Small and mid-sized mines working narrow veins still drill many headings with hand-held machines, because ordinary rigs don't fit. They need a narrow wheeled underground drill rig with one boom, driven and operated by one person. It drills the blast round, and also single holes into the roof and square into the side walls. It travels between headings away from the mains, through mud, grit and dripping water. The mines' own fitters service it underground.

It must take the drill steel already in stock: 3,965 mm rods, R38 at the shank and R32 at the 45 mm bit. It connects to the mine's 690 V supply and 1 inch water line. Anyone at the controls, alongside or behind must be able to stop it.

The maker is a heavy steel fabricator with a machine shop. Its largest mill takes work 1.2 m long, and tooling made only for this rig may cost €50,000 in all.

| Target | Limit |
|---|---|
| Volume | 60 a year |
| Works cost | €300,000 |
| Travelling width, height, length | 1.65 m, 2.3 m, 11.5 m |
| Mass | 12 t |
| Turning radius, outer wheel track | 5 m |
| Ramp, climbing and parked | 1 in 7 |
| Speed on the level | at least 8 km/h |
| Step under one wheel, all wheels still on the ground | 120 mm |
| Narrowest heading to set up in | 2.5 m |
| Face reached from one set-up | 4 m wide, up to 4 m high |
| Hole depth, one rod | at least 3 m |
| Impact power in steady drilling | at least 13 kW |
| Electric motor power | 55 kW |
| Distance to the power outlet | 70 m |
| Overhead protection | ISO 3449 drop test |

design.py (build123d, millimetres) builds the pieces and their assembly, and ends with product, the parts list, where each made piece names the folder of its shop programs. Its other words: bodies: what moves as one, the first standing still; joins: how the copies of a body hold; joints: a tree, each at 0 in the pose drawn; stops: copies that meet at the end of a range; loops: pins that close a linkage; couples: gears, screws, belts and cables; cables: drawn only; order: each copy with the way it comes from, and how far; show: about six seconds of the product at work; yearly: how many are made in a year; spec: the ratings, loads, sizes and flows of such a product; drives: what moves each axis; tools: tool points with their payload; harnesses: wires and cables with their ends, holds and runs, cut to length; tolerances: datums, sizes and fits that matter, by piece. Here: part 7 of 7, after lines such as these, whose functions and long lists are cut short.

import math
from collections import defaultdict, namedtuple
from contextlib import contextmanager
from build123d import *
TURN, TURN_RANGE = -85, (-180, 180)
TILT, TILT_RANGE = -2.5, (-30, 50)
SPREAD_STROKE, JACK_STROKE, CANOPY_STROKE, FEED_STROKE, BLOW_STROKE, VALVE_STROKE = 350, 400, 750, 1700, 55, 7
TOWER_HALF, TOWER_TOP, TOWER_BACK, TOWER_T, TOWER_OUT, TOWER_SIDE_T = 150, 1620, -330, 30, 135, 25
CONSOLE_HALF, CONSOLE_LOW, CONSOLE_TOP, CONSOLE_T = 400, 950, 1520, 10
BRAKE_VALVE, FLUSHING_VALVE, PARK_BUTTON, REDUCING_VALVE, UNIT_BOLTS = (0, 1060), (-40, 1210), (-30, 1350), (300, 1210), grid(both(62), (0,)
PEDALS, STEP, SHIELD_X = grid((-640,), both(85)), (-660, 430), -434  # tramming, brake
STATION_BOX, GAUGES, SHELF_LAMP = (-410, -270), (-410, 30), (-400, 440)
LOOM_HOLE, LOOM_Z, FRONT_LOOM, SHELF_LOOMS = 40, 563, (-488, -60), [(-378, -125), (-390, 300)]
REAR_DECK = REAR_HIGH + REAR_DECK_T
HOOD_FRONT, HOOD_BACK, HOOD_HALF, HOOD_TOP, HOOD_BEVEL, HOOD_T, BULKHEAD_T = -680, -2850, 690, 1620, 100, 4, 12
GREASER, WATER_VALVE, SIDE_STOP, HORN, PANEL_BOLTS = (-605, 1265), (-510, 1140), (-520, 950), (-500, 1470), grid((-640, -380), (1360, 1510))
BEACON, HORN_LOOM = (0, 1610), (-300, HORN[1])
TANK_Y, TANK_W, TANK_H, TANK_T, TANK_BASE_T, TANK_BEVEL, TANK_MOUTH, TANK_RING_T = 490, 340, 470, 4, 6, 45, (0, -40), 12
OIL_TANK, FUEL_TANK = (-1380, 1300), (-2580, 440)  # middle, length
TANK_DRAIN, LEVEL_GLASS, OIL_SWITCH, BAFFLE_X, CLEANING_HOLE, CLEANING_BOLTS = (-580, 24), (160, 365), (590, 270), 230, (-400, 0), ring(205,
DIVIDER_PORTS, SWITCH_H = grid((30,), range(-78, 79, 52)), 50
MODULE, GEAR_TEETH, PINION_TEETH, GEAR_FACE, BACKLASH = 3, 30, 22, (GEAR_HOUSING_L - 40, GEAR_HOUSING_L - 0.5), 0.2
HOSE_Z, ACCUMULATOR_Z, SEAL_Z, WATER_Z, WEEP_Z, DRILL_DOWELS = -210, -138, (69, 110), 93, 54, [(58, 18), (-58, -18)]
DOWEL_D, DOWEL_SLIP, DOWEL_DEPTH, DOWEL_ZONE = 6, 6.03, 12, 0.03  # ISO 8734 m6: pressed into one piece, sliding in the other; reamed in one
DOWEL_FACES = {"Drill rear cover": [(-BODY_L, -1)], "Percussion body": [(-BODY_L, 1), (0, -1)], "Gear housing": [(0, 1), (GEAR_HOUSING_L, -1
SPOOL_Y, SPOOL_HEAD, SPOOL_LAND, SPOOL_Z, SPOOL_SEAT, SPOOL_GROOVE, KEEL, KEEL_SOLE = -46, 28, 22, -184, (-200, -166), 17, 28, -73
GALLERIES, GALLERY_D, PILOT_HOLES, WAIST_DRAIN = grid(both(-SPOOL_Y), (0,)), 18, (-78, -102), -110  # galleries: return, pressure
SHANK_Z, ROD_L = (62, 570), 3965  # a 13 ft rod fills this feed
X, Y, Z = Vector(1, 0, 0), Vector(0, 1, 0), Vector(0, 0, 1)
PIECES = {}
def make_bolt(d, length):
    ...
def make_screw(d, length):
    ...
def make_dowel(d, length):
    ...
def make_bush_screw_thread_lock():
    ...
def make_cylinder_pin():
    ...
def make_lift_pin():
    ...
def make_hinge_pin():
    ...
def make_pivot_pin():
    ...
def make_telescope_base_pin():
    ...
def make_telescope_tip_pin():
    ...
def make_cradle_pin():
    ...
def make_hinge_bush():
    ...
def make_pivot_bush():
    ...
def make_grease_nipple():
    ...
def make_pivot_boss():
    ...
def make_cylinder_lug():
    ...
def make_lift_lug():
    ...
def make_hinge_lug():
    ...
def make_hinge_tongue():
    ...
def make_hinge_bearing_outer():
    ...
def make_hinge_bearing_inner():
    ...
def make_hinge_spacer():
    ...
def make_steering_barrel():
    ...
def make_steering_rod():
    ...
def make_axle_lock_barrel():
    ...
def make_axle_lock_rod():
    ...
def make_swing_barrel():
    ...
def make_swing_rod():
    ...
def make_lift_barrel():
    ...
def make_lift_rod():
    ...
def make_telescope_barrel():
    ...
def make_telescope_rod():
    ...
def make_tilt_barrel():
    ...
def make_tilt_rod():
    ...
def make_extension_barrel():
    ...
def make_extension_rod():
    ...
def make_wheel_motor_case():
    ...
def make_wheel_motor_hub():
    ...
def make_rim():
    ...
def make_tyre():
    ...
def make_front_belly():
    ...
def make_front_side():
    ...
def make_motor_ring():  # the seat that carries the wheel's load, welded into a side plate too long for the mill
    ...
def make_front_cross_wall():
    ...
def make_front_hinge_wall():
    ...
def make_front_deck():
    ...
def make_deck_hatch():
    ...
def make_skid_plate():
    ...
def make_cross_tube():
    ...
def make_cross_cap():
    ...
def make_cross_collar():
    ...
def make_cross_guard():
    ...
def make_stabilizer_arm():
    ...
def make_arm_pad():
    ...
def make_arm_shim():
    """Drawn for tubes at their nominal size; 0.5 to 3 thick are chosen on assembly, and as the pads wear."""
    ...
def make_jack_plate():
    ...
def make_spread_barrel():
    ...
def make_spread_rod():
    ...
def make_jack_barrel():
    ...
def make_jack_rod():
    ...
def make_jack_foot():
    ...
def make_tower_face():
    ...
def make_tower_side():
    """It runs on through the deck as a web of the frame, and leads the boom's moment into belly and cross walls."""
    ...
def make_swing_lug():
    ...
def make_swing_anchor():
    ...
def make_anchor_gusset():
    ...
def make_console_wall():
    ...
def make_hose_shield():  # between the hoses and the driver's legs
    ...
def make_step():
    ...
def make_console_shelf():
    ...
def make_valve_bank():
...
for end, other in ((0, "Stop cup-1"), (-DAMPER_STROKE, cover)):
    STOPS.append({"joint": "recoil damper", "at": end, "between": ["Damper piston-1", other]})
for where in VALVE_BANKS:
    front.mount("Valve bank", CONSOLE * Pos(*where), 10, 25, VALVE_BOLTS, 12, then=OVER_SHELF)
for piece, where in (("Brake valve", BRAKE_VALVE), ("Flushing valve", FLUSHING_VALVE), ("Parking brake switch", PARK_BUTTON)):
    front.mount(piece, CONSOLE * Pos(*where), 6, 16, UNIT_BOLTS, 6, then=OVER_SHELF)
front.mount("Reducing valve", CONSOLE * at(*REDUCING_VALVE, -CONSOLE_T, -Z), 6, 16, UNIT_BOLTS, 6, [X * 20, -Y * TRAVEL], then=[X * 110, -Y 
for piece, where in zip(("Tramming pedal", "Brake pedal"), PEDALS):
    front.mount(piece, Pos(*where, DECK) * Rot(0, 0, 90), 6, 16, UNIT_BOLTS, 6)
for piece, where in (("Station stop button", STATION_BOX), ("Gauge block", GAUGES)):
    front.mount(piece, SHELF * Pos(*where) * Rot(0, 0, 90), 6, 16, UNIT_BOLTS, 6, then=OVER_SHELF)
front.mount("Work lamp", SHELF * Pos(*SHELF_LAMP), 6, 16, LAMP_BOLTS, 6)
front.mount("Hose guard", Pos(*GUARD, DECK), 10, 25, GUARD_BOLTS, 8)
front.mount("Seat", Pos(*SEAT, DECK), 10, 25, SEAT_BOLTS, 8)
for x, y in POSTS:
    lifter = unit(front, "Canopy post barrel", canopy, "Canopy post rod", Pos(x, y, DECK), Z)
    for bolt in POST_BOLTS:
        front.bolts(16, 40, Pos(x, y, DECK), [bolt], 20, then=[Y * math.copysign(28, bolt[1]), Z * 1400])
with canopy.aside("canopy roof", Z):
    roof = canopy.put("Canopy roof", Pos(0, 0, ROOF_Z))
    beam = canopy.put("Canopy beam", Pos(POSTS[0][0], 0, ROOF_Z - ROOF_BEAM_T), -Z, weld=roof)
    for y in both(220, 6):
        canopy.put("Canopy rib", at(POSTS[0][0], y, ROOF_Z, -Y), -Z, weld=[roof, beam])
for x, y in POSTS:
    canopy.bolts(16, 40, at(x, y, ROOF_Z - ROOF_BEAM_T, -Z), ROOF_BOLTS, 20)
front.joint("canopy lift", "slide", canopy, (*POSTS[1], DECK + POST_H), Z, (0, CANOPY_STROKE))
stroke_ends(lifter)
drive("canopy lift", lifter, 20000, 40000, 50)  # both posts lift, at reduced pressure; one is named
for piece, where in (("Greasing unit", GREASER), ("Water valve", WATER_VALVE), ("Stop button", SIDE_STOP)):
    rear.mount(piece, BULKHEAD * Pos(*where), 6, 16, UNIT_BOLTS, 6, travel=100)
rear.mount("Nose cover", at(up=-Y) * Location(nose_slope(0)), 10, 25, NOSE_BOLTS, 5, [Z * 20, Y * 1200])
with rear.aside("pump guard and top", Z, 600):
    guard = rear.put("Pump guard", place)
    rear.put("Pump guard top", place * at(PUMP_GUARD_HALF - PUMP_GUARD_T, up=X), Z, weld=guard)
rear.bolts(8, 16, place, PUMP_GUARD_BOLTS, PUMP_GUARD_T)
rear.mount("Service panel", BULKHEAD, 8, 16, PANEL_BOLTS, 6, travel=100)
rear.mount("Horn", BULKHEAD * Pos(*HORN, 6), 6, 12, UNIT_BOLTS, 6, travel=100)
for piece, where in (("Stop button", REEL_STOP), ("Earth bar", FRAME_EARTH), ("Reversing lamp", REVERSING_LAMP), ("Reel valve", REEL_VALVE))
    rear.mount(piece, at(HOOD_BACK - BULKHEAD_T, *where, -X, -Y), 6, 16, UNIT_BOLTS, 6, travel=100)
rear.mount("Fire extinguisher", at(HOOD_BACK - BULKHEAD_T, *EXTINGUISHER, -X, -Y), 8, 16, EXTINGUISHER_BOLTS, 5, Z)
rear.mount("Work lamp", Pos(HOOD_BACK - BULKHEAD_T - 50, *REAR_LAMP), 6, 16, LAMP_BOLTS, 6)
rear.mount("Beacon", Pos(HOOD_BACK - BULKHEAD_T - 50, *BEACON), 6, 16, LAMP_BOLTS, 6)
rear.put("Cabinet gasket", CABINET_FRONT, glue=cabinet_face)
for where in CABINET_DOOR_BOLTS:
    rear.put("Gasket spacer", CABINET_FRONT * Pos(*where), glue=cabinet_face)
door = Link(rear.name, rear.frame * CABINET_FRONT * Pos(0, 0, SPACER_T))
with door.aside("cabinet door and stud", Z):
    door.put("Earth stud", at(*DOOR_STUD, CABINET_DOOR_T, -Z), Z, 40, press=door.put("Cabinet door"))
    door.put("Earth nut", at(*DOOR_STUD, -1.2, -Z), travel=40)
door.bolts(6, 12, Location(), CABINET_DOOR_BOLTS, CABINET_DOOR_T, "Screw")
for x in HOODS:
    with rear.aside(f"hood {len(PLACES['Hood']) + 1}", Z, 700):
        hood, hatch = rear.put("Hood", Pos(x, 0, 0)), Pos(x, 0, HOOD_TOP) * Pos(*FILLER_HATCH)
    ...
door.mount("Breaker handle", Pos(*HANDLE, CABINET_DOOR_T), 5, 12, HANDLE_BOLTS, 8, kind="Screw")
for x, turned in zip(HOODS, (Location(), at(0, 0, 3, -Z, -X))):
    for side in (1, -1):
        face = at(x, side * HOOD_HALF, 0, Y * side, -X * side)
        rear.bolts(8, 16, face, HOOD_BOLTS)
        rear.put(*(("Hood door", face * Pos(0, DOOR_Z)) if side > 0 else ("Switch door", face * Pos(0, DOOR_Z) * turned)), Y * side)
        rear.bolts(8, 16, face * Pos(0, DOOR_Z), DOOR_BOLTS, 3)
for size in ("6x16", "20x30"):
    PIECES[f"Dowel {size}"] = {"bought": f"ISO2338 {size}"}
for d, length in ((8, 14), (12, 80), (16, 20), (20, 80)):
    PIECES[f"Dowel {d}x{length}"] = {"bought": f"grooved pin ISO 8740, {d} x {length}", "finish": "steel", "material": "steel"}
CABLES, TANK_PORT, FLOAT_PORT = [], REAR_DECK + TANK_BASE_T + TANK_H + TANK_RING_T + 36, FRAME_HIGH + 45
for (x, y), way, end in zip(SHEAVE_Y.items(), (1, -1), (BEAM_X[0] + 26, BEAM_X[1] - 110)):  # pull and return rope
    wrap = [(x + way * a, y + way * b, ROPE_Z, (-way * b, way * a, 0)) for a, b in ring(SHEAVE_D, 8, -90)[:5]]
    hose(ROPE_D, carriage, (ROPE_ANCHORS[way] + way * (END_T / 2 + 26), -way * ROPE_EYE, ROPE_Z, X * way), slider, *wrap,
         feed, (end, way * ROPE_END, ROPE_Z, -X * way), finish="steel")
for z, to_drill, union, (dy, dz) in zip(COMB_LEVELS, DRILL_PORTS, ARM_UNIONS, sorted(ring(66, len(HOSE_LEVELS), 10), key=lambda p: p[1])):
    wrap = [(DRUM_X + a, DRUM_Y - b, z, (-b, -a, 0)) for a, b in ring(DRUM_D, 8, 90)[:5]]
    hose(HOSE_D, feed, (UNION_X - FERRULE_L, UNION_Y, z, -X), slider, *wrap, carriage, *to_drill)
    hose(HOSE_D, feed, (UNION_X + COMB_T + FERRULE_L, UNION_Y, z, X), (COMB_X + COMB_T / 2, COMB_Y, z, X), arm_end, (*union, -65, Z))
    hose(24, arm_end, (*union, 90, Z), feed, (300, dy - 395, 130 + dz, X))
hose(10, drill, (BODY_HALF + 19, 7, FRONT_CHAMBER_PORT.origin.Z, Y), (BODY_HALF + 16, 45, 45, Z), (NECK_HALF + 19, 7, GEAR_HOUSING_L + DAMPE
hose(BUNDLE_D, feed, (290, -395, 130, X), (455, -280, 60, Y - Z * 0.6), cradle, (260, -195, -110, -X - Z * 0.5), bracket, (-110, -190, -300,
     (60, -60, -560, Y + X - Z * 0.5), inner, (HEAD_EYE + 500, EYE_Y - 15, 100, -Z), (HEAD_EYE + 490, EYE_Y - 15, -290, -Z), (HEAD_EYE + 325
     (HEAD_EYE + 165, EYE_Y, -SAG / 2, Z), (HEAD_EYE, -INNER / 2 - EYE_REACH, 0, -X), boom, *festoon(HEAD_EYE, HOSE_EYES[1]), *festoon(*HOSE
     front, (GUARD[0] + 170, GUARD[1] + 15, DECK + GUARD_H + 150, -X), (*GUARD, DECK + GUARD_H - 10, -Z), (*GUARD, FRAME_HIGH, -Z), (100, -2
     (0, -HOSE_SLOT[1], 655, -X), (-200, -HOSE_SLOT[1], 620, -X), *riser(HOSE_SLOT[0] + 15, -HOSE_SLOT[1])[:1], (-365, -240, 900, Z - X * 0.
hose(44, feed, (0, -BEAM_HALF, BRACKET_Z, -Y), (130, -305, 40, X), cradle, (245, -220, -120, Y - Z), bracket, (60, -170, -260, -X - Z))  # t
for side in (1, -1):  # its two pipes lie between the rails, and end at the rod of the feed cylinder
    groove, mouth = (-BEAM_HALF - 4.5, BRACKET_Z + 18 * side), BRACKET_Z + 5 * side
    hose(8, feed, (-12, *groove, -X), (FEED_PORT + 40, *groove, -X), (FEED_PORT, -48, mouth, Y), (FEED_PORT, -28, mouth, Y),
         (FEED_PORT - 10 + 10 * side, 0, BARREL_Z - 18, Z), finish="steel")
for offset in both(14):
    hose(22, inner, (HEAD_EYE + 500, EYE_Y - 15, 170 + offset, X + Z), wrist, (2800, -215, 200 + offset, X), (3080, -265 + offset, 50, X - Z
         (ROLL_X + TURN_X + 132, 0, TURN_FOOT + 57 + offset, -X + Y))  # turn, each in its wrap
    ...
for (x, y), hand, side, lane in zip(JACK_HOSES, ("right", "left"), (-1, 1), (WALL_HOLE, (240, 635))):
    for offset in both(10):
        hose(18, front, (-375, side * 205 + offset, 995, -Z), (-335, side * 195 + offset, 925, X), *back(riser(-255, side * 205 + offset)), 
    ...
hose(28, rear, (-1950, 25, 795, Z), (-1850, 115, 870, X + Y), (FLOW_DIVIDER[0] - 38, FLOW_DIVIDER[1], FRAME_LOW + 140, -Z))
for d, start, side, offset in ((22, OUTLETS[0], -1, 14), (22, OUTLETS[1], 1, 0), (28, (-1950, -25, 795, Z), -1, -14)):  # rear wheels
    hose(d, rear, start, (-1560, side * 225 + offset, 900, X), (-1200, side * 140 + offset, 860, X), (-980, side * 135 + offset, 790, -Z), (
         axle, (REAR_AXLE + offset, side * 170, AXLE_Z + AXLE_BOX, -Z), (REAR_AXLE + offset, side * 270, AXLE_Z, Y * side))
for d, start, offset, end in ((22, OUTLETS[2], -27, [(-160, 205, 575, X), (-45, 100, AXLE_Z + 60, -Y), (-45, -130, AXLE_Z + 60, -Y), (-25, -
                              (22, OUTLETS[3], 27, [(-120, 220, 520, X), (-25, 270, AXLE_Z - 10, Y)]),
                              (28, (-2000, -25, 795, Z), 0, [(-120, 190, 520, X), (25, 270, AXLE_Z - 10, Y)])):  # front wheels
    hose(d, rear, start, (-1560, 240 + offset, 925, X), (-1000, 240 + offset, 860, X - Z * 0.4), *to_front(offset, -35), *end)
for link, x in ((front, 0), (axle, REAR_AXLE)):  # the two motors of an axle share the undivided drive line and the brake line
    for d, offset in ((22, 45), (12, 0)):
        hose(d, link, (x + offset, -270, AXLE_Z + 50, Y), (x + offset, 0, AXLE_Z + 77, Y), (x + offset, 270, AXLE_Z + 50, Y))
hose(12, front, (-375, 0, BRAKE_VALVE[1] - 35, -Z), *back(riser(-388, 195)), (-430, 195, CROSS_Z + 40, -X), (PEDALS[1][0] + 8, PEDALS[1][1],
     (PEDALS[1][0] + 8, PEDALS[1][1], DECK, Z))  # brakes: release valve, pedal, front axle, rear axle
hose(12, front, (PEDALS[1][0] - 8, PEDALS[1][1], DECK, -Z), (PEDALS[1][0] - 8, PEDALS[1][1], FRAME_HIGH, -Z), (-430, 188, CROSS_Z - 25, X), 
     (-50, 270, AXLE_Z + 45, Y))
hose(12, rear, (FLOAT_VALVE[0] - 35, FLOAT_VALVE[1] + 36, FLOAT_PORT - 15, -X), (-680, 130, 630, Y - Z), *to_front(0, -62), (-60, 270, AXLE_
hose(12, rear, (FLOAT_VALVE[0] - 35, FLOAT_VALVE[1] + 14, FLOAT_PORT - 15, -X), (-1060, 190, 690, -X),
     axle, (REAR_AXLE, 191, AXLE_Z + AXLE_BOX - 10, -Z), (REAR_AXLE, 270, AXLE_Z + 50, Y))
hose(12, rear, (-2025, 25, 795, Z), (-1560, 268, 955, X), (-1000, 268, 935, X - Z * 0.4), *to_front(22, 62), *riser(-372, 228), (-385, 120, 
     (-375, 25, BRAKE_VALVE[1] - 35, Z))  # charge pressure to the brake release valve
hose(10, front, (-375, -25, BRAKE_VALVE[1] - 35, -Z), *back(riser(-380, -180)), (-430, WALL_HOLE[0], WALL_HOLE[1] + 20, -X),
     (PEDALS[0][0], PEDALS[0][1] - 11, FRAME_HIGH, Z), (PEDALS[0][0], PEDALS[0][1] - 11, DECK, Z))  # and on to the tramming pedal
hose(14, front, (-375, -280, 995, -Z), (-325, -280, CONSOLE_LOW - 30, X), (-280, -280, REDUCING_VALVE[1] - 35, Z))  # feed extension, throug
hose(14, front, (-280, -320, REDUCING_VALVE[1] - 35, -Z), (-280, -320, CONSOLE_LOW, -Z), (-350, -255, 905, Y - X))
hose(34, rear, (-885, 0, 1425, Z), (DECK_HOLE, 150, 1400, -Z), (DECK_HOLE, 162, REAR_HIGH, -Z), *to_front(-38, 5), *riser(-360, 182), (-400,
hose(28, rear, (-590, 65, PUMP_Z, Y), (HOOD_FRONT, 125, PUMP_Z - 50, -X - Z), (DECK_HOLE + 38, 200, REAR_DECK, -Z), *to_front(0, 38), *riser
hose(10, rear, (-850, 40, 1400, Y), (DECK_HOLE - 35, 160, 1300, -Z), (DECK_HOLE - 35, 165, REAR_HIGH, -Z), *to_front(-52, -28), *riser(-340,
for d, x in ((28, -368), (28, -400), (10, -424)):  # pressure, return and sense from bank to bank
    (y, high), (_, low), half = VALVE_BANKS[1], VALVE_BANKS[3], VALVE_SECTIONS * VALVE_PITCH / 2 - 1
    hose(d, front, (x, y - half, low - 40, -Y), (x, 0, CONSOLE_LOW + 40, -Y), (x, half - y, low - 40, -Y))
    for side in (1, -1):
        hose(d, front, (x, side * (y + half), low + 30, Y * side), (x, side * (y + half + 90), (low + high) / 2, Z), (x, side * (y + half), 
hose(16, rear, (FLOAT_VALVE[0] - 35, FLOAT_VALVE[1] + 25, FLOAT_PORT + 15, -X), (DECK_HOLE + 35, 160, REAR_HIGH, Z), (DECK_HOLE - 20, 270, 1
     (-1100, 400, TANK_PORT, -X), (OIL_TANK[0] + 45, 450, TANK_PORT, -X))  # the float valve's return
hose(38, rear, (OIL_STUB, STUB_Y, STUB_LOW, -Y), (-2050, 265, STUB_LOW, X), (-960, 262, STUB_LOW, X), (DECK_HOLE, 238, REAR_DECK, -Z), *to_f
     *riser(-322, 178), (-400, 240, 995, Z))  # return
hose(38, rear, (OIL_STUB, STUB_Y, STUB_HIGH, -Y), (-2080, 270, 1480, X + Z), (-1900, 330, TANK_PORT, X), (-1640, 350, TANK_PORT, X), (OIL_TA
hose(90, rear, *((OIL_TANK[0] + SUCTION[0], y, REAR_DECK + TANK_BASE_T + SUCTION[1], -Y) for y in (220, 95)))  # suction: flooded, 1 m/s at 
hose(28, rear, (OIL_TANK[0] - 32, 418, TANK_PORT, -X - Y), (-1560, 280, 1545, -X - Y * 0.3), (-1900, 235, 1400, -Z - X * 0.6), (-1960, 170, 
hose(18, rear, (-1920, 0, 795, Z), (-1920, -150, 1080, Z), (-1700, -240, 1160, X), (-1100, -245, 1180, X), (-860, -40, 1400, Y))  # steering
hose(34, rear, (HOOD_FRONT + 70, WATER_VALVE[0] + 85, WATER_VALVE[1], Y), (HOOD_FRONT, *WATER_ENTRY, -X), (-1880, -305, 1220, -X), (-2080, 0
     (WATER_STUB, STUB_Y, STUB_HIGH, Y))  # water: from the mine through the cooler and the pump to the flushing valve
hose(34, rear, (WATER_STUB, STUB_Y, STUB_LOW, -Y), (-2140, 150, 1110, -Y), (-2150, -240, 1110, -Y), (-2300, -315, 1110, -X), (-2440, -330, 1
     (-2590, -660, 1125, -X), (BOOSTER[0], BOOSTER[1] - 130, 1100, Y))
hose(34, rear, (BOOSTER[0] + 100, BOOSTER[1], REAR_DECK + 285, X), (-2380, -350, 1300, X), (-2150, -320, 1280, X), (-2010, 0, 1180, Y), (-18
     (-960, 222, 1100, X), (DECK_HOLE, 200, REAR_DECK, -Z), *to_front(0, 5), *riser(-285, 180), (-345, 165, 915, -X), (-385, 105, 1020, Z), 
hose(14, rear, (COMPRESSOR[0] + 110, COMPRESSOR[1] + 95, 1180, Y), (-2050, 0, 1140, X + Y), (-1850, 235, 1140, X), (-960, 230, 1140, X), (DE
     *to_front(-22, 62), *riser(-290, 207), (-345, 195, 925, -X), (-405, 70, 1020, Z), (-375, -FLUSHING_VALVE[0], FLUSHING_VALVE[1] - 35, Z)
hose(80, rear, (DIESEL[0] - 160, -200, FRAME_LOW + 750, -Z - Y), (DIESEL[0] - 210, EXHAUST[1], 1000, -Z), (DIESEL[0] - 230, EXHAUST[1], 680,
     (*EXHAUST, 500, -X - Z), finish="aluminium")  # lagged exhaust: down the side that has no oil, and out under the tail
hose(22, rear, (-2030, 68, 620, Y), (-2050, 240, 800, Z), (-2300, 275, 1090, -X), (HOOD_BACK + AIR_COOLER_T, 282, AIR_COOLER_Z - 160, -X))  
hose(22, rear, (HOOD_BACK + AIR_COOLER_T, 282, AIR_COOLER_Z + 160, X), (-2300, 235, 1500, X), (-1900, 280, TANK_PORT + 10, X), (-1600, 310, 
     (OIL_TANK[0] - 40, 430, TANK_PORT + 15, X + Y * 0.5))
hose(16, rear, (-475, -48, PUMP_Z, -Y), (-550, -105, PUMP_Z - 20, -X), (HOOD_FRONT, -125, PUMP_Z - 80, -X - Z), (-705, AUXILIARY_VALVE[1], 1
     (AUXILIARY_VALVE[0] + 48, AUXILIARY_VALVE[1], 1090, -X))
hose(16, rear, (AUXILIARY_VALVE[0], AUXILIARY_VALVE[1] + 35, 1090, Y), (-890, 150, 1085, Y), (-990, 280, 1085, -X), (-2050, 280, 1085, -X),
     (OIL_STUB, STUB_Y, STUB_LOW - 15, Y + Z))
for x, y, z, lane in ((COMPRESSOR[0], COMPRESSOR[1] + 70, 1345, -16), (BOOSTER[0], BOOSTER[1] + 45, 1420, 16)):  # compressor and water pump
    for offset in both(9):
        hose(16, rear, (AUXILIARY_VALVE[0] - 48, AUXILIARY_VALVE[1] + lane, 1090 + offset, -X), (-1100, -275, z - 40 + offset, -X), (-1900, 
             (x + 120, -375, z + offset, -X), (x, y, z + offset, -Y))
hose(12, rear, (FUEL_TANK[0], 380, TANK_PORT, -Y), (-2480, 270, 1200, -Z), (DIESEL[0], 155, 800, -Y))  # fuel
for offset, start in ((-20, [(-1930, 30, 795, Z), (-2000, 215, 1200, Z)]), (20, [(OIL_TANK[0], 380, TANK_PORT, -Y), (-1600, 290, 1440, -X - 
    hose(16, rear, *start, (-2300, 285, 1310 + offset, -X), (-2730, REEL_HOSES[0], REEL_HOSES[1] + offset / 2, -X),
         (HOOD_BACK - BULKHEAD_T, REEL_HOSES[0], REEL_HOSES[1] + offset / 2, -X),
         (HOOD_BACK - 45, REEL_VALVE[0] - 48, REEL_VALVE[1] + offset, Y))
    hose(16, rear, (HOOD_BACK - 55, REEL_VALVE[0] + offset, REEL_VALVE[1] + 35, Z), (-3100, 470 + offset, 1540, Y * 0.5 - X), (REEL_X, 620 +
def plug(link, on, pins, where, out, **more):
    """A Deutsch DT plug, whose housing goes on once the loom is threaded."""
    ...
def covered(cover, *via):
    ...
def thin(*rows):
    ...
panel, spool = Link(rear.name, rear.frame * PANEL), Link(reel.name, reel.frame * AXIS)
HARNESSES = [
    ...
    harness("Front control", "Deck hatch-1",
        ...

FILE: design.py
            {"board": {"board": "Relay board-1", "ref": "J2", "after": "@cabinet", "fitted_in_place": True, "keyed": "coding key at pin 16"},
             "stop": plug(rear, "Stop button-1", 4, (HOOD_FRONT + BULKHEAD_T + 35, SIDE_STOP[0], SIDE_STOP[1] + 42), Z, keyed="key A"),
             "horn": plug(rear, "Horn-1", 2, (HOOD_FRONT + BULKHEAD_T + 36, HORN[0] + 35, HORN[1]), Y, row=Z, keyed="key A"),
             "oil": plug(rear, "Oil temperature switch-1", 2, (OIL_TANK[0] + OIL_SWITCH[0], TANK_Y - TANK_W / 2 - TANK_RING_T - SWITCH_H, REAR_DECK + TANK_BASE_T + OIL_SWITCH[1]),
                         -Y, keyed="key C", after="@Oil tank"),
             "station": plug(front, "Station stop button-1", 15, (STATION_BOX[0], STATION_BOX[1] + 50, CONSOLE_TOP + 50), Y),
             "park": plug(front, "Parking brake switch-1", 2, (TOWER_BACK - CONSOLE_T - 35, -PARK_BUTTON[0], PARK_BUTTON[1] - 42), -Z, keyed="key A"),
             "brake": plug(front, "Brake valve-1", 2, (TOWER_BACK - CONSOLE_T - 85, BRAKE_VALVE[0], BRAKE_VALVE[1] + 20), Z, keyed="key C"),
             "lamp": plug(front, "Work lamp-1", 2, (SHELF_LAMP[0] + 10, SHELF_LAMP[1] - 50, CONSOLE_TOP + 80), -Y, keyed="key B")},
            [["board", 140, "front entry"],
             covered("braid", "front entry", 210, "rear deck", 355, "nose", 890, rear.point(-690, -160, 570), rear.point(-560, 0, LOOM_Z - 30),
                     rear.point(-420, 0, LOOM_Z - 30), "hinge rear", 520, "hinge front", 625,
                     "front deck", 525, front.point(SHIELD_X - 25, -90, CONSOLE_LOW + 40), "console low", 175, "console high", 230,
                     front.point(*SHELF_LOOMS[0], CONSOLE_TOP), "station"),
             covered("braid", "console high", 360, "console lamp", 260, front.point(*SHELF_LOOMS[1], CONSOLE_TOP), "lamp"),
             covered("braid", "front entry", 340, "pump side", 370, "pump top", 295, "oil"), covered("braid", "pump side", 330, rear.point(HOOD_FRONT, *HORN_LOOM), "horn"),
             covered("braid", "stop", 485, rear.point(-633, -400, 1065), "nose"), covered("braid", "brake", 230, "console low"), covered("braid", "park", 210, "console low")],
            thin(("A1", "board.1", "stop.1", "violet", 0.1), ("A2", "stop.2", "station.1", "violet", 0.1), ("S12", "station.2", "board.2", "yellow", 0.1),
                 ("B1", "board.3", "stop.3", "grey", 0.1), ("B2", "stop.4", "station.3", "grey", 0.1), ("S22", "station.4", "board.4", "pink", 0.1),
                 ("RESET", "station.5", "board.5", "brown", 0.1), ("+24V", "board.6", "station.6", "red", 1.7), ("LIGHT", "station.7", "board.7", "white", 0.1),
                 ("RUN", "board.8", "station.8", "orange", 3.4), ("TRAM", "station.9", "board.9", "turquoise", 2.3), ("CRANK", "station.10", "board.10", "black", 0.3),
                 ("DRILL", "station.11", "board.11", "green", 0.5), ("PARK", "station.12", "park.1", "white", 0.8), ("BRAKE", "park.2", "brake.1", "white", 0.8),
                 ("TURNS", "brake.2", "board.12", "brown", 0.8), ("LAMP", "board.14", "lamp.1", "white", 1.7), ("GND", "board.15", "lamp.2", "blue", 1.7),
                 ("HORN", "station.13", "horn.1", "red", 1.5), ("GND", "board.13", "horn.2", "blue", 1.5), ("HOT", "station.14", "oil.1", "yellow", 0.1),
                 ("GND", "board.16", "oil.2", "blue", 0.1))),
]

def copies(name, piece):
    return [place * piece for place in PLACES[name]]


if __name__ == "__main__":
    assembly = Compound(children=[
        *copies("Front belly", make_front_belly()),  # Front belly
        *copies("Front side", make_front_side()),  # Front side
        *copies("Motor ring", make_motor_ring()),  # Motor ring
        *copies("Front cross wall", make_front_cross_wall()),  # Front cross wall
        *copies("Front hinge wall", make_front_hinge_wall()),  # Front hinge wall
        *copies("Cylinder lug", make_cylinder_lug()),  # Cylinder lug
        *copies("Hinge lug", make_hinge_lug()),  # Hinge lug
        *copies("Tower side", make_tower_side()),  # Tower side
        *copies("Frame lock lug", make_frame_lock_lug()),  # Frame lock lug
        *copies("Front deck", make_front_deck()),  # Front deck
        *copies("Step", make_step()),  # Step
        *copies("Cross tube", make_cross_tube()),  # Cross tube
        *copies("Cross cap", make_cross_cap()),  # Cross cap
        *copies("Cross collar", make_cross_collar()),  # Cross collar
        *copies("Cross guard", make_cross_guard()),  # Cross guard
        *copies("Tower face", make_tower_face()),  # Tower face
        *copies("Swing lug", make_swing_lug()),  # Swing lug
        *copies("Swing anchor", make_swing_anchor()),  # Swing anchor
        *copies("Anchor gusset", make_anchor_gusset()),  # Anchor gusset
        *copies("Lift lug", make_lift_lug()),  # Lift lug
        *copies("Console wall", make_console_wall()),  # Console wall
        *copies("Console shelf", make_console_shelf()),  # Console shelf
        *copies("Hose shield", make_hose_shield()),  # Hose shield
        *copies("Cable bridge", make_cable_bridge()),  # Cable bridge
        *copies("Grommet", make_grommet()),  # Grommet
        *copies("Nose belly", make_nose_belly()),  # Nose belly
        *copies("Rear side", make_rear_side()),  # Rear side
        *copies("Engine belly", make_engine_belly()),  # Engine belly
        *copies("Rear hinge wall", make_rear_hinge_wall()),  # Rear hinge wall
        *copies("Hinge tongue", make_hinge_tongue()),  # Hinge tongue
        *copies("Hinge rib", make_hinge_rib()),  # Hinge rib
        *copies("Hinge shelf", make_hinge_shelf()),  # Hinge shelf
        *copies("Axle saddle", make_axle_saddle()),  # Axle saddle
        *copies("Tail side", make_tail_side()),  # Tail side
        *copies("Tail belly", make_tail_belly()),  # Tail belly
        *copies("Rear cross wall", make_rear_cross_wall()),  # Rear cross wall
        *copies("Bumper", make_bumper()),  # Bumper
        *copies("Reel shelf", make_reel_shelf()),  # Reel shelf
        *copies("Rear deck", make_rear_deck()),  # Rear deck
        *copies("Hood rail", make_hood_rail()),  # Hood rail
        *copies("Front bulkhead", make_front_bulkhead()),  # Front bulkhead
        *copies("Rear bulkhead", make_rear_bulkhead()),  # Rear bulkhead
        *copies("Lamp shelf", make_lamp_shelf()),  # Lamp shelf
        *copies("Hinge bearing inner", make_hinge_bearing_inner()),  # Hinge bearing inner
        *copies("Hinge bearing outer", make_hinge_bearing_outer()),  # Hinge bearing outer
        *copies("Hinge spacer", make_hinge_spacer()),  # Hinge spacer
        *copies("Hinge pin", make_hinge_pin()),  # Hinge pin
        *copies("Bolt M8x20 thread lock", make_bolt(8, 20)),  # Bolt M8x20 thread lock
        *copies("Grease nipple", make_grease_nipple()),  # Grease nipple
        *copies("Steering barrel", make_steering_barrel()),  # Steering barrel
        *copies("Steering rod", make_steering_rod()),  # Steering rod
        *copies("Cylinder pin", make_cylinder_pin()),  # Cylinder pin
        *copies("Axle floor", make_axle_floor()),  # Axle floor
        *copies("Axle web", make_axle_web()),  # Axle web
        *copies("Axle flange", make_axle_flange()),  # Axle flange
        *copies("Axle shelf", make_axle_shelf()),  # Axle shelf
        *copies("Axle gusset", make_axle_gusset()),  # Axle gusset
        *copies("Axle end", make_axle_end()),  # Axle end
        *copies("Pivot boss", make_pivot_boss()),  # Pivot boss
        *copies("Pivot bush", make_pivot_bush()),  # Pivot bush
        *copies("Pivot pin", make_pivot_pin()),  # Pivot pin
        *copies("Axle lock barrel", make_axle_lock_barrel()),  # Axle lock barrel
        *copies("Axle lock rod", make_axle_lock_rod()),  # Axle lock rod
        *copies("Deck hatch", make_deck_hatch()),  # Deck hatch
        *copies("Bolt M10x25 thread lock", make_bolt(10, 25)),  # Bolt M10x25 thread lock
        *copies("Axle float valve", make_axle_float_valve()),  # Axle float valve
        *copies("Bolt M6x16 thread lock", make_bolt(6, 16)),  # Bolt M6x16 thread lock
        *copies("Frame lock bar", make_frame_lock_bar()),  # Frame lock bar
        *copies("Frame lock pin", make_frame_lock_pin()),  # Frame lock pin
        *copies("Linch pin", make_linch_pin()),  # Linch pin
        *copies("Wheel motor case", make_wheel_motor_case()),  # Wheel motor case
        *copies("Wheel motor hub", make_wheel_motor_hub()),  # Wheel motor hub
        *copies("Bolt M16x50 thread lock", make_bolt(16, 50)),  # Bolt M16x50 thread lock
        *copies("Rim", make_rim()),  # Rim
        *copies("Tyre", make_tyre()),  # Tyre
        *copies("Bolt M20x35 thread lock", make_bolt(20, 35)),  # Bolt M20x35 thread lock
        *copies("Jack barrel", make_jack_barrel()),  # Jack barrel
        *copies("Jack rod", make_jack_rod()),  # Jack rod
        *copies("Jack foot", make_jack_foot()),  # Jack foot
        *copies("Screw M16x40 thread lock", make_screw(16, 40)),  # Screw M16x40 thread lock
        *copies("Bolt M20x65 thread lock", make_bolt(20, 65)),  # Bolt M20x65 thread lock
        *copies("Stabilizer arm", make_stabilizer_arm()),  # Stabilizer arm
        *copies("Jack plate", make_jack_plate()),  # Jack plate
        *copies("Spread barrel", make_spread_barrel()),  # Spread barrel
        *copies("Spread rod", make_spread_rod()),  # Spread rod
        *copies("Dowel 20x80", make_dowel(20, 80)),  # Dowel 20x80
        *copies("Dowel 8x14", make_dowel(8, 14)),  # Dowel 8x14
        *copies("Arm shim", make_arm_shim()),  # Arm shim
        *copies("Arm pad", make_arm_pad()),  # Arm pad
        *copies("Bolt M8x12 thread lock", make_bolt(8, 12)),  # Bolt M8x12 thread lock
        *copies("Bolt M12x30 thread lock", make_bolt(12, 30)),  # Bolt M12x30 thread lock
        *copies("Bolt M20x45 thread lock", make_bolt(20, 45)),  # Bolt M20x45 thread lock
        *copies("Axle hatch", make_axle_hatch()),  # Axle hatch
        *copies("Flow divider", make_flow_divider()),  # Flow divider
        *copies("Earth bar", make_earth_bar()),  # Earth bar
        *copies("Air oil cooler", make_air_oil_cooler()),  # Air oil cooler
        *copies("Bolt M8x25 thread lock", make_bolt(8, 25)),  # Bolt M8x25 thread lock
        *copies("Diesel engine", make_diesel_engine()),  # Diesel engine
        *copies("Tramming pump", make_tramming_pump()),  # Tramming pump
        *copies("Bolt M16x45 thread lock", make_bolt(16, 45)),  # Bolt M16x45 thread lock
        *copies("Reverse switch", make_reverse_switch()),  # Reverse switch
        *copies("Bolt M16x40 thread lock", make_bolt(16, 40)),  # Bolt M16x40 thread lock
        *copies("Electric motor", make_electric_motor()),  # Electric motor
        *copies("Electric motor rotor", make_electric_motor_rotor()),  # Electric motor rotor
        *copies("Drilling pump", make_drilling_pump()),  # Drilling pump
        *copies("Drilling pump shaft", make_drilling_pump_shaft()),  # Drilling pump shaft
        *copies("Bolt M16x70 plain", make_bolt(16, 70)),  # Bolt M16x70 plain
        *copies("Lock nut", make_lock_nut()),  # Lock nut
        *copies("Oil tank shell", make_oil_tank_shell()),  # Oil tank shell
        *copies("Tank end", make_tank_end()),  # Tank end
        *copies("Tank baffle", make_tank_baffle()),  # Tank baffle
        *copies("Suction flange", make_suction_flange()),  # Suction flange
        *copies("Cleaning ring", make_cleaning_ring()),  # Cleaning ring
        *copies("Tank boss", make_tank_boss()),  # Tank boss
        *copies("Oil tank base", make_oil_tank_base()),  # Oil tank base
        *copies("Tank ring", make_tank_ring()),  # Tank ring
        *copies("Tank seal", make_tank_seal()),  # Tank seal
        *copies("Oil filter", make_oil_filter()),  # Oil filter
        *copies("Suction valve", make_suction_valve()),  # Suction valve
        *copies("Screw M16x30 thread lock", make_screw(16, 30)),  # Screw M16x30 thread lock
        *copies("Cleaning seal", make_cleaning_seal()),  # Cleaning seal
        *copies("Cleaning cover", make_cleaning_cover()),  # Cleaning cover
        *copies("Large port plug", make_large_port_plug()),  # Large port plug
        *copies("Level glass", make_level_glass()),  # Level glass
        *copies("Oil temperature switch", make_oil_temperature_switch()),  # Oil temperature switch

        *copies("Fuel tank shell", make_fuel_tank_shell()),  # Fuel tank shell
        *copies("Fuel tank base", make_fuel_tank_base()),  # Fuel tank base
        *copies("Fuel filler", make_fuel_filler()),  # Fuel filler
        *copies("Oil cooler", make_oil_cooler()),  # Oil cooler
        *copies("Compressor", make_compressor()),  # Compressor
        *copies("Water pump", make_water_pump()),  # Water pump
        *copies("Battery", make_battery()),  # Battery
        *copies("Battery isolator", make_battery_isolator()),  # Battery isolator
        *copies("Auxiliary valve", make_auxiliary_valve()),  # Auxiliary valve
        *copies("Cabinet", make_cabinet()),  # Cabinet
        *copies("Cabinet end", make_cabinet_end()),  # Cabinet end
        *copies("Cabinet gland end", make_cabinet_gland_end()),  # Cabinet gland end
        *copies("Cabinet face", make_cabinet_face()),  # Cabinet face
        *copies("Standoff", make_standoff()),  # Standoff
        *copies("Relay board", make_relay_board()),  # Relay board
        *copies("Screw M3x8 thread lock", make_screw(3, 8)),  # Screw M3x8 thread lock
        *copies("Main breaker", make_main_breaker()),  # Main breaker
        *copies("Screw M6x12 thread lock", make_screw(6, 12)),  # Screw M6x12 thread lock
        *copies("Motor starter", make_motor_starter()),  # Motor starter
        *copies("Charger", make_charger()),  # Charger
        *copies("Safety relay", make_safety_relay()),  # Safety relay
        *copies("Power gland", make_power_gland()),  # Power gland
        *copies("Power gland nut", make_power_gland_nut()),  # Power gland nut
        *copies("Loom gland", make_loom_gland()),  # Loom gland
        *copies("Loom gland nut", make_loom_gland_nut()),  # Loom gland nut
        *copies("Reel core", make_reel_core()),  # Reel core
        *copies("Cable anchor", make_cable_anchor()),  # Cable anchor
        *copies("Reel flange", make_reel_flange()),  # Reel flange
        *copies("Reel shaft", make_reel_shaft()),  # Reel shaft
        *copies("Reel journal", make_reel_journal()),  # Reel journal
        *copies("Trailing cable", make_trailing_cable()),  # Trailing cable
        *copies("Pillow block", make_pillow_block()),  # Pillow block
        *copies("Reel motor case", make_reel_motor_case()),  # Reel motor case
        *copies("Reel motor shaft", make_reel_motor_shaft()),  # Reel motor shaft
        *copies("Dowel 12x80", make_dowel(12, 80)),  # Dowel 12x80
        *copies("Slip ring case", make_slip_ring_case()),  # Slip ring case
        *copies("Slip ring rotor", make_slip_ring_rotor()),  # Slip ring rotor
        *copies("Fairlead", make_fairlead()),  # Fairlead
        *copies("Post web", make_post_web()),  # Post web
        *copies("Post cheek", make_post_cheek()),  # Post cheek
        *copies("Post tongue", make_post_tongue()),  # Post tongue
        *copies("Post floor", make_post_floor()),  # Post floor
        *copies("Post back", make_post_back()),  # Post back
        *copies("Post guard", make_post_guard()),  # Post guard
        *copies("Hinge bush", make_hinge_bush()),  # Hinge bush
        *copies("Skid plate", make_skid_plate()),  # Skid plate
        *copies("Bolt M16x30 thread lock", make_bolt(16, 30)),  # Bolt M16x30 thread lock
        *copies("Swing barrel", make_swing_barrel()),  # Swing barrel
        *copies("Swing rod", make_swing_rod()),  # Swing rod
        *copies("Lift pin", make_lift_pin()),  # Lift pin
        *copies("Inner boom tube", make_inner_boom_tube()),  # Inner boom tube
        *copies("Boom flange", make_boom_flange()),  # Boom flange
        *copies("Hose eye foot", make_hose_eye_foot()),  # Hose eye foot
        *copies("Hose eye", make_hose_eye()),  # Hose eye
        *copies("Dowel 20x30", make_dowel(20, 30)),  # Dowel 20x30
        *copies("Dowel 16x20", make_dowel(16, 20)),  # Dowel 16x20
        *copies("Boom shim", make_boom_shim()),  # Boom shim
        *copies("Boom pad", make_boom_pad()),  # Boom pad
        *copies("Telescope barrel", make_telescope_barrel()),  # Telescope barrel
        *copies("Telescope rod", make_telescope_rod()),  # Telescope rod
        *copies("Outer boom tube", make_outer_boom_tube()),  # Outer boom tube
        *copies("Telescope cheek", make_telescope_cheek()),  # Telescope cheek
        *copies("Boom root plate", make_boom_root_plate()),  # Boom root plate
        *copies("Boom cheek", make_boom_cheek()),  # Boom cheek
        *copies("Boom collar", make_boom_collar()),  # Boom collar
        *copies("Boom saddle", make_boom_saddle()),  # Boom saddle
        *copies("Boom lug", make_boom_lug()),  # Boom lug
        *copies("Telescope base pin", make_telescope_base_pin()),  # Telescope base pin
        *copies("Bolt M16x20 thread lock", make_bolt(16, 20)),  # Bolt M16x20 thread lock
        *copies("Telescope tip pin", make_telescope_tip_pin()),  # Telescope tip pin
        *copies("Lift barrel", make_lift_barrel()),  # Lift barrel
        *copies("Lift rod", make_lift_rod()),  # Lift rod
        *copies("Roll actuator shaft", make_roll_actuator_shaft()),  # Roll actuator shaft
        *copies("Roll actuator housing", make_roll_actuator_housing()),  # Roll actuator housing
        *copies("Screw M16x55 thread lock", make_screw(16, 55)),  # Screw M16x55 thread lock
        *copies("Wrist plate", make_wrist_plate()),  # Wrist plate
        *copies("Wrist shelf", make_wrist_shelf()),  # Wrist shelf
        *copies("Wrist gusset", make_wrist_gusset()),  # Wrist gusset
        *copies("Turn actuator housing", make_turn_actuator_housing()),  # Turn actuator housing
        *copies("Turn actuator shaft", make_turn_actuator_shaft()),  # Turn actuator shaft
        *copies("Screw M20x70 thread lock", make_screw(20, 70)),  # Screw M20x70 thread lock
        *copies("Turn valve", make_turn_valve()),  # Turn valve
        *copies("Screw M8x55 thread lock", make_screw(8, 55)),  # Screw M8x55 thread lock
        *copies("Tilt base", make_tilt_base()),  # Tilt base
        *copies("Tilt arm", make_tilt_arm()),  # Tilt arm
        *copies("Tilt upright", make_tilt_upright()),  # Tilt upright
        *copies("Tilt rib", make_tilt_rib()),  # Tilt rib
        *copies("Tilt boss", make_tilt_boss()),  # Tilt boss
        *copies("Tilt bush", make_tilt_bush()),  # Tilt bush
        *copies("Cradle tube", make_cradle_tube()),  # Cradle tube
        *copies("Cradle plate", make_cradle_plate()),  # Cradle plate
        *copies("Tilt axle", make_tilt_axle()),  # Tilt axle
        *copies("Tilt anchor", make_tilt_anchor()),  # Tilt anchor
        *copies("Tilt gusset", make_tilt_gusset()),  # Tilt gusset
        *copies("Tilt cap", make_tilt_cap()),  # Tilt cap
        *copies("Tilt barrel", make_tilt_barrel()),  # Tilt barrel
        *copies("Tilt rod", make_tilt_rod()),  # Tilt rod
        *copies("Extension barrel", make_extension_barrel()),  # Extension barrel
        *copies("Extension rod", make_extension_rod()),  # Extension rod
        *copies("Cradle pin", make_cradle_pin()),  # Cradle pin
        *copies("Feed beam", make_feed_beam()),  # Feed beam
        *copies("Rail cover", make_rail_cover()),  # Rail cover
        *copies("Extension anchor", make_extension_anchor()),  # Extension anchor
        *copies("Extension lug", make_extension_lug()),  # Extension lug
        *copies("Bolt M12x40 thread lock", make_bolt(12, 40)),  # Bolt M12x40 thread lock
        *copies("Slide holder", make_slide_holder()),  # Slide holder
        *copies("Slide pad", make_slide_pad()),  # Slide pad
        *copies("Bolt M6x45 thread lock", make_bolt(6, 45)),  # Bolt M6x45 thread lock
        *copies("Holder washer", make_holder_washer()),  # Holder washer
        *copies("Bolt M12x50 thread lock", make_bolt(12, 50)),  # Bolt M12x50 thread lock
        *copies("Rear end plate", make_rear_end_plate()),  # Rear end plate
        *copies("Rope terminal", make_rope_terminal()),  # Rope terminal
        *copies("Feed barrel", make_feed_barrel()),  # Feed barrel
        *copies("Feed rod", make_feed_rod()),  # Feed rod
        *copies("Bolt M20x55 thread lock", make_bolt(20, 55)),  # Bolt M20x55 thread lock
        *copies("Front guide plate", make_front_guide_plate()),  # Front guide plate
        *copies("Front guide sleeve", make_front_guide_sleeve()),  # Front guide sleeve
        *copies("Nose post", make_nose_post()),  # Nose post
        *copies("Nose finger", make_nose_finger()),  # Nose finger
        *copies("Guide bush", make_guide_bush()),  # Guide bush
        *copies("Bush screw thread lock", make_bush_screw_thread_lock()),  # Bush screw thread lock
        *copies("Rope tensioner", make_rope_tensioner()),  # Rope tensioner
        *copies("Channel buffer", make_channel_buffer()),  # Channel buffer
        *copies("Nose pad", make_nose_pad()),  # Nose pad
        *copies("Sheave", make_sheave()),  # Sheave
        *copies("Sheave bearing inner", make_sheave_bearing_inner()),  # Sheave bearing inner
        *copies("Sheave bearing outer", make_sheave_bearing_outer()),  # Sheave bearing outer
        *copies("Middle guide plate", make_middle_guide_plate()),  # Middle guide plate
        *copies("Middle guide post", make_middle_guide_post()),  # Middle guide post
        *copies("Holder packer", make_holder_packer()),  # Holder packer
        *copies("Bolt M12x80 thread lock", make_bolt(12, 80)),  # Bolt M12x80 thread lock
        *copies("Drum slide", make_drum_slide()),  # Drum slide
        *copies("Drum axle", make_drum_axle()),  # Drum axle
        *copies("Hose drum", make_hose_drum()),  # Hose drum
        *copies("Drum washer", make_drum_washer()),  # Drum washer
        *copies("Drum cover", make_drum_cover()),  # Drum cover
        *copies("Bolt M10x40 thread lock", make_bolt(10, 40)),  # Bolt M10x40 thread lock
        *copies("Drum lock bar", make_drum_lock_bar()),  # Drum lock bar
        *copies("Carriage plate", make_carriage_plate()),  # Carriage plate
        *copies("Rope anchor", make_rope_anchor()),  # Rope anchor
        *copies("Carriage fender", make_carriage_fender()),  # Carriage fender
        *copies("Bracket foot", make_bracket_foot()),  # Bracket foot
        *copies("Hose bracket", make_hose_bracket()),  # Hose bracket
        *copies("Hose comb", make_hose_comb()),  # Hose comb
        *copies("Comb cap", make_comb_cap()),  # Comb cap
        *copies("Hose arm", make_hose_arm()),  # Hose arm
        *copies("Union plate", make_union_plate()),  # Union plate
        *copies("Hose union", make_hose_union()),  # Hose union
        *copies("Hose strap", make_hose_strap()),  # Hose strap
        *copies("Comb bar", make_comb_bar()),  # Comb bar
        *copies("Screw M6x50 thread lock", make_screw(6, 50)),  # Screw M6x50 thread lock
        *copies("Screw M10x35 thread lock", make_screw(10, 35)),  # Screw M10x35 thread lock
        *copies("Union bracket", make_union_bracket()),  # Union bracket
        *copies("Union comb", make_union_comb()),  # Union comb
        *copies("Hose coupling", make_hose_coupling()),  # Hose coupling
        *copies("Gear housing", make_gear_housing()),  # Gear housing
        *copies("Gear bush", make_gear_bush()),  # Gear bush
        *copies("Pinion bearing", make_pinion_bearing()),  # Pinion bearing
        *copies("Port plug", make_port_plug()),  # Port plug
        *copies("Dowel 6x16", make_dowel(6, 16)),  # Dowel 6x16
        *copies("Driver gear", make_driver_gear()),  # Driver gear
        *copies("Chuck", make_chuck()),  # Chuck
        *copies("Pinion", make_pinion()),  # Pinion
        *copies("Drill front cover", make_drill_front_cover()),  # Drill front cover
        *copies("Damper piston", make_damper_piston()),  # Damper piston
        *copies("Damper head seal", make_damper_head_seal()),  # Damper head seal
        *copies("Damper tail seal", make_damper_tail_seal()),  # Damper tail seal
        *copies("Thrust ring", make_thrust_ring()),  # Thrust ring
        *copies("Shank adapter", make_shank_adapter()),  # Shank adapter
        *copies("Stop cup", make_stop_cup()),  # Stop cup
        *copies("Flushing head", make_flushing_head()),  # Flushing head
        *copies("Flushing seal", make_flushing_seal()),  # Flushing seal
        *copies("Shank bush", make_shank_bush()),  # Shank bush
        *copies("Screw M12x55 thread lock", make_screw(12, 55)),  # Screw M12x55 thread lock
        *copies("Tie rod", make_tie_rod()),  # Tie rod
        *copies("Percussion body", make_percussion_body()),  # Percussion body
        *copies("Percussion piston", make_percussion_piston()),  # Percussion piston
        *copies("Switching valve", make_switching_valve()),  # Switching valve
        *copies("Front piston guide", make_front_piston_guide()),  # Front piston guide
        *copies("Front piston seal", make_front_piston_seal()),  # Front piston seal
        *copies("Spool seal", make_spool_seal()),  # Spool seal
        *copies("Gallery seal", make_gallery_seal()),  # Gallery seal
        *copies("Rear piston guide", make_rear_piston_guide()),  # Rear piston guide
        *copies("Rear piston seal", make_rear_piston_seal()),  # Rear piston seal
        *copies("Accumulator", make_accumulator()),  # Accumulator
        *copies("Oil elbow", make_oil_elbow()),  # Oil elbow
        *copies("Drill rear cover", make_drill_rear_cover()),  # Drill rear cover
        *copies("Damper elbow", make_damper_elbow()),  # Damper elbow
        *copies("Tie rod nut", make_lock_nut()),  # Tie rod nut
        *copies("Drive bar", make_drive_bar()),  # Drive bar
        *copies("Rotation motor case", make_rotation_motor_case()),  # Rotation motor case
        *copies("Rotation motor shaft", make_rotation_motor_shaft()),  # Rotation motor shaft
        *copies("Screw M10x100 thread lock", make_screw(10, 100)),  # Screw M10x100 thread lock
        *copies("Screw M12x35 thread lock", make_screw(12, 35)),  # Screw M12x35 thread lock
        *copies("Hose elbow", make_hose_elbow()),  # Hose elbow
        *copies("Coupling sleeve", make_coupling_sleeve()),  # Coupling sleeve
        *copies("Drill rod", make_drill_rod()),  # Drill rod
        *copies("Button bit", make_button_bit()),  # Button bit
        *copies("Valve bank", make_valve_bank()),  # Valve bank
        *copies("Brake valve", make_brake_valve()),  # Brake valve
        *copies("Flushing valve", make_flushing_valve()),  # Flushing valve
        *copies("Parking brake switch", make_parking_brake_switch()),  # Parking brake switch
        *copies("Bolt M6x16 nylon patch", make_bolt(6, 16)),  # Bolt M6x16 nylon patch
        *copies("Reducing valve", make_reducing_valve()),  # Reducing valve
        *copies("Tramming pedal", make_tramming_pedal()),  # Tramming pedal
        *copies("Brake pedal", make_brake_pedal()),  # Brake pedal
        *copies("Station stop button", make_station_stop_button()),  # Station stop button
        *copies("Gauge block", make_gauge_block()),  # Gauge block
        *copies("Work lamp", make_work_lamp()),  # Work lamp
        *copies("Hose guard", make_hose_guard()),  # Hose guard
        *copies("Seat", make_seat()),  # Seat
        *copies("Canopy post barrel", make_canopy_post_barrel()),  # Canopy post barrel
        *copies("Canopy post rod", make_canopy_post_rod()),  # Canopy post rod
        *copies("Canopy roof", make_canopy_roof()),  # Canopy roof
        *copies("Canopy beam", make_canopy_beam()),  # Canopy beam
        *copies("Canopy rib", make_canopy_rib()),  # Canopy rib
        *copies("Greasing unit", make_greasing_unit()),  # Greasing unit
        *copies("Water valve", make_water_valve()),  # Water valve
        *copies("Stop button", make_stop_button()),  # Stop button
        *copies("Nose cover", make_nose_cover()),  # Nose cover
        *copies("Pump guard", make_pump_guard()),  # Pump guard
        *copies("Pump guard top", make_pump_guard_top()),  # Pump guard top
        *copies("Bolt M8x16 thread lock", make_bolt(8, 16)),  # Bolt M8x16 thread lock
        *copies("Service panel", make_service_panel()),  # Service panel
        *copies("Horn", make_horn()),  # Horn
        *copies("Bolt M6x12 thread lock", make_bolt(6, 12)),  # Bolt M6x12 thread lock
        *copies("Reversing lamp", make_reversing_lamp()),  # Reversing lamp
        *copies("Reel valve", make_reel_valve()),  # Reel valve
        *copies("Fire extinguisher", make_fire_extinguisher()),  # Fire extinguisher
        *copies("Beacon", make_beacon()),  # Beacon
        *copies("Cabinet gasket", make_cabinet_gasket()),  # Cabinet gasket
        *copies("Gasket spacer", make_gasket_spacer()),  # Gasket spacer
        *copies("Cabinet door", make_cabinet_door()),  # Cabinet door
        *copies("Earth stud", make_earth_stud()),  # Earth stud
        *copies("Earth nut", make_earth_nut()),  # Earth nut
        *copies("Hood", make_hood()),  # Hood
        *copies("Handrail", make_handrail()),  # Handrail
        *copies("Door nut strip", make_door_nut_strip()),  # Door nut strip
        *copies("Hatch nut strip", make_hatch_nut_strip()),  # Hatch nut strip
        *copies("Filler hatch", make_filler_hatch()),  # Filler hatch
        *copies("Star knob", make_star_knob()),  # Star knob
        *copies("Breaker handle", make_breaker_handle()),  # Breaker handle
        *copies("Screw M5x12 thread lock", make_screw(5, 12)),  # Screw M5x12 thread lock
        *copies("Hood door", make_hood_door()),  # Hood door
        *copies("Switch door", make_switch_door()),  # Switch door
    ])

product = {
    "name": "Narrow single-boom underground drill rig",
    "yearly": 60,
    "pieces": PIECES,
    "bodies": BODIES,
    "joins": JOINS,
    "joints": JOINTS,
    "loops": LOOPS,
    "stops": STOPS,
    "couples": [
        {"follows": "rotation motor", "drive": "spindle", "ratio": -GEAR_TEETH / PINION_TEETH, "between": ["Pinion-1", "Driver gear-1"]},
        {"follows": "drill travel", "drive": "drill feed", "ratio": 2, "cable": True},
    ],
    "drives": DRIVES,
    "tools": [{"on": "Button bit-1", "at": spindle.point(0, 0, SHANK_Z[1] + ROD_L + 38), "payload_kg": 20}],
    "tolerances": {piece: {"features": [{"at": [x, y, face + inward * DOWEL_DEPTH / 3], "size": "H7", "position": DOWEL_ZONE}
                                        for face, inward in faces for x, y in DRILL_DOWELS]} for piece, faces in DOWEL_FACES.items()},
    "cables": CABLES,
    "harnesses": HARNESSES,
    "order": STEPS[0],
    "show": [
        {"move": {"boom lift": 12, "feed roll": -35, "telescope": 400}, "seconds": 1.5},
        {"move": {"feed roll": 0, "feed turn": -TURN, "feed tilt": 12 - TILT, "canopy lift": 500}, "seconds": 1.5},
        {"move": {"boom swing": 14, "feed turn": -TURN - 12, "feed extension": 500, "telescope": 800}, "seconds": 1},
        {"move": {"drill feed": 1650, "spindle": 2160}, "seconds": 2, "steady": True},
        {"move": {"drill feed": 0, "feed extension": 0}, "seconds": 1},
    ],
    "spec": {
        "grams": 10850000,
        "volts": 690,
        "watts": 55000,
        "flows": [{"of": "oil", "bar": 200, "in": drill.point(*GALLERIES[1], HOSE_Z), "out": drill.point(0, 19, SPOOL_Z),
                   "open": {"switching valve": -VALVE_STROKE}, "shut": {"switching valve": 0}},
                  {"of": "oil", "bar": 200, "in": drill.point(0, 19, SPOOL_Z), "out": drill.point(*GALLERIES[0], HOSE_Z),
                   "open": {"switching valve": 0}, "shut": {"switching valve": -VALVE_STROKE}}],
    },
}
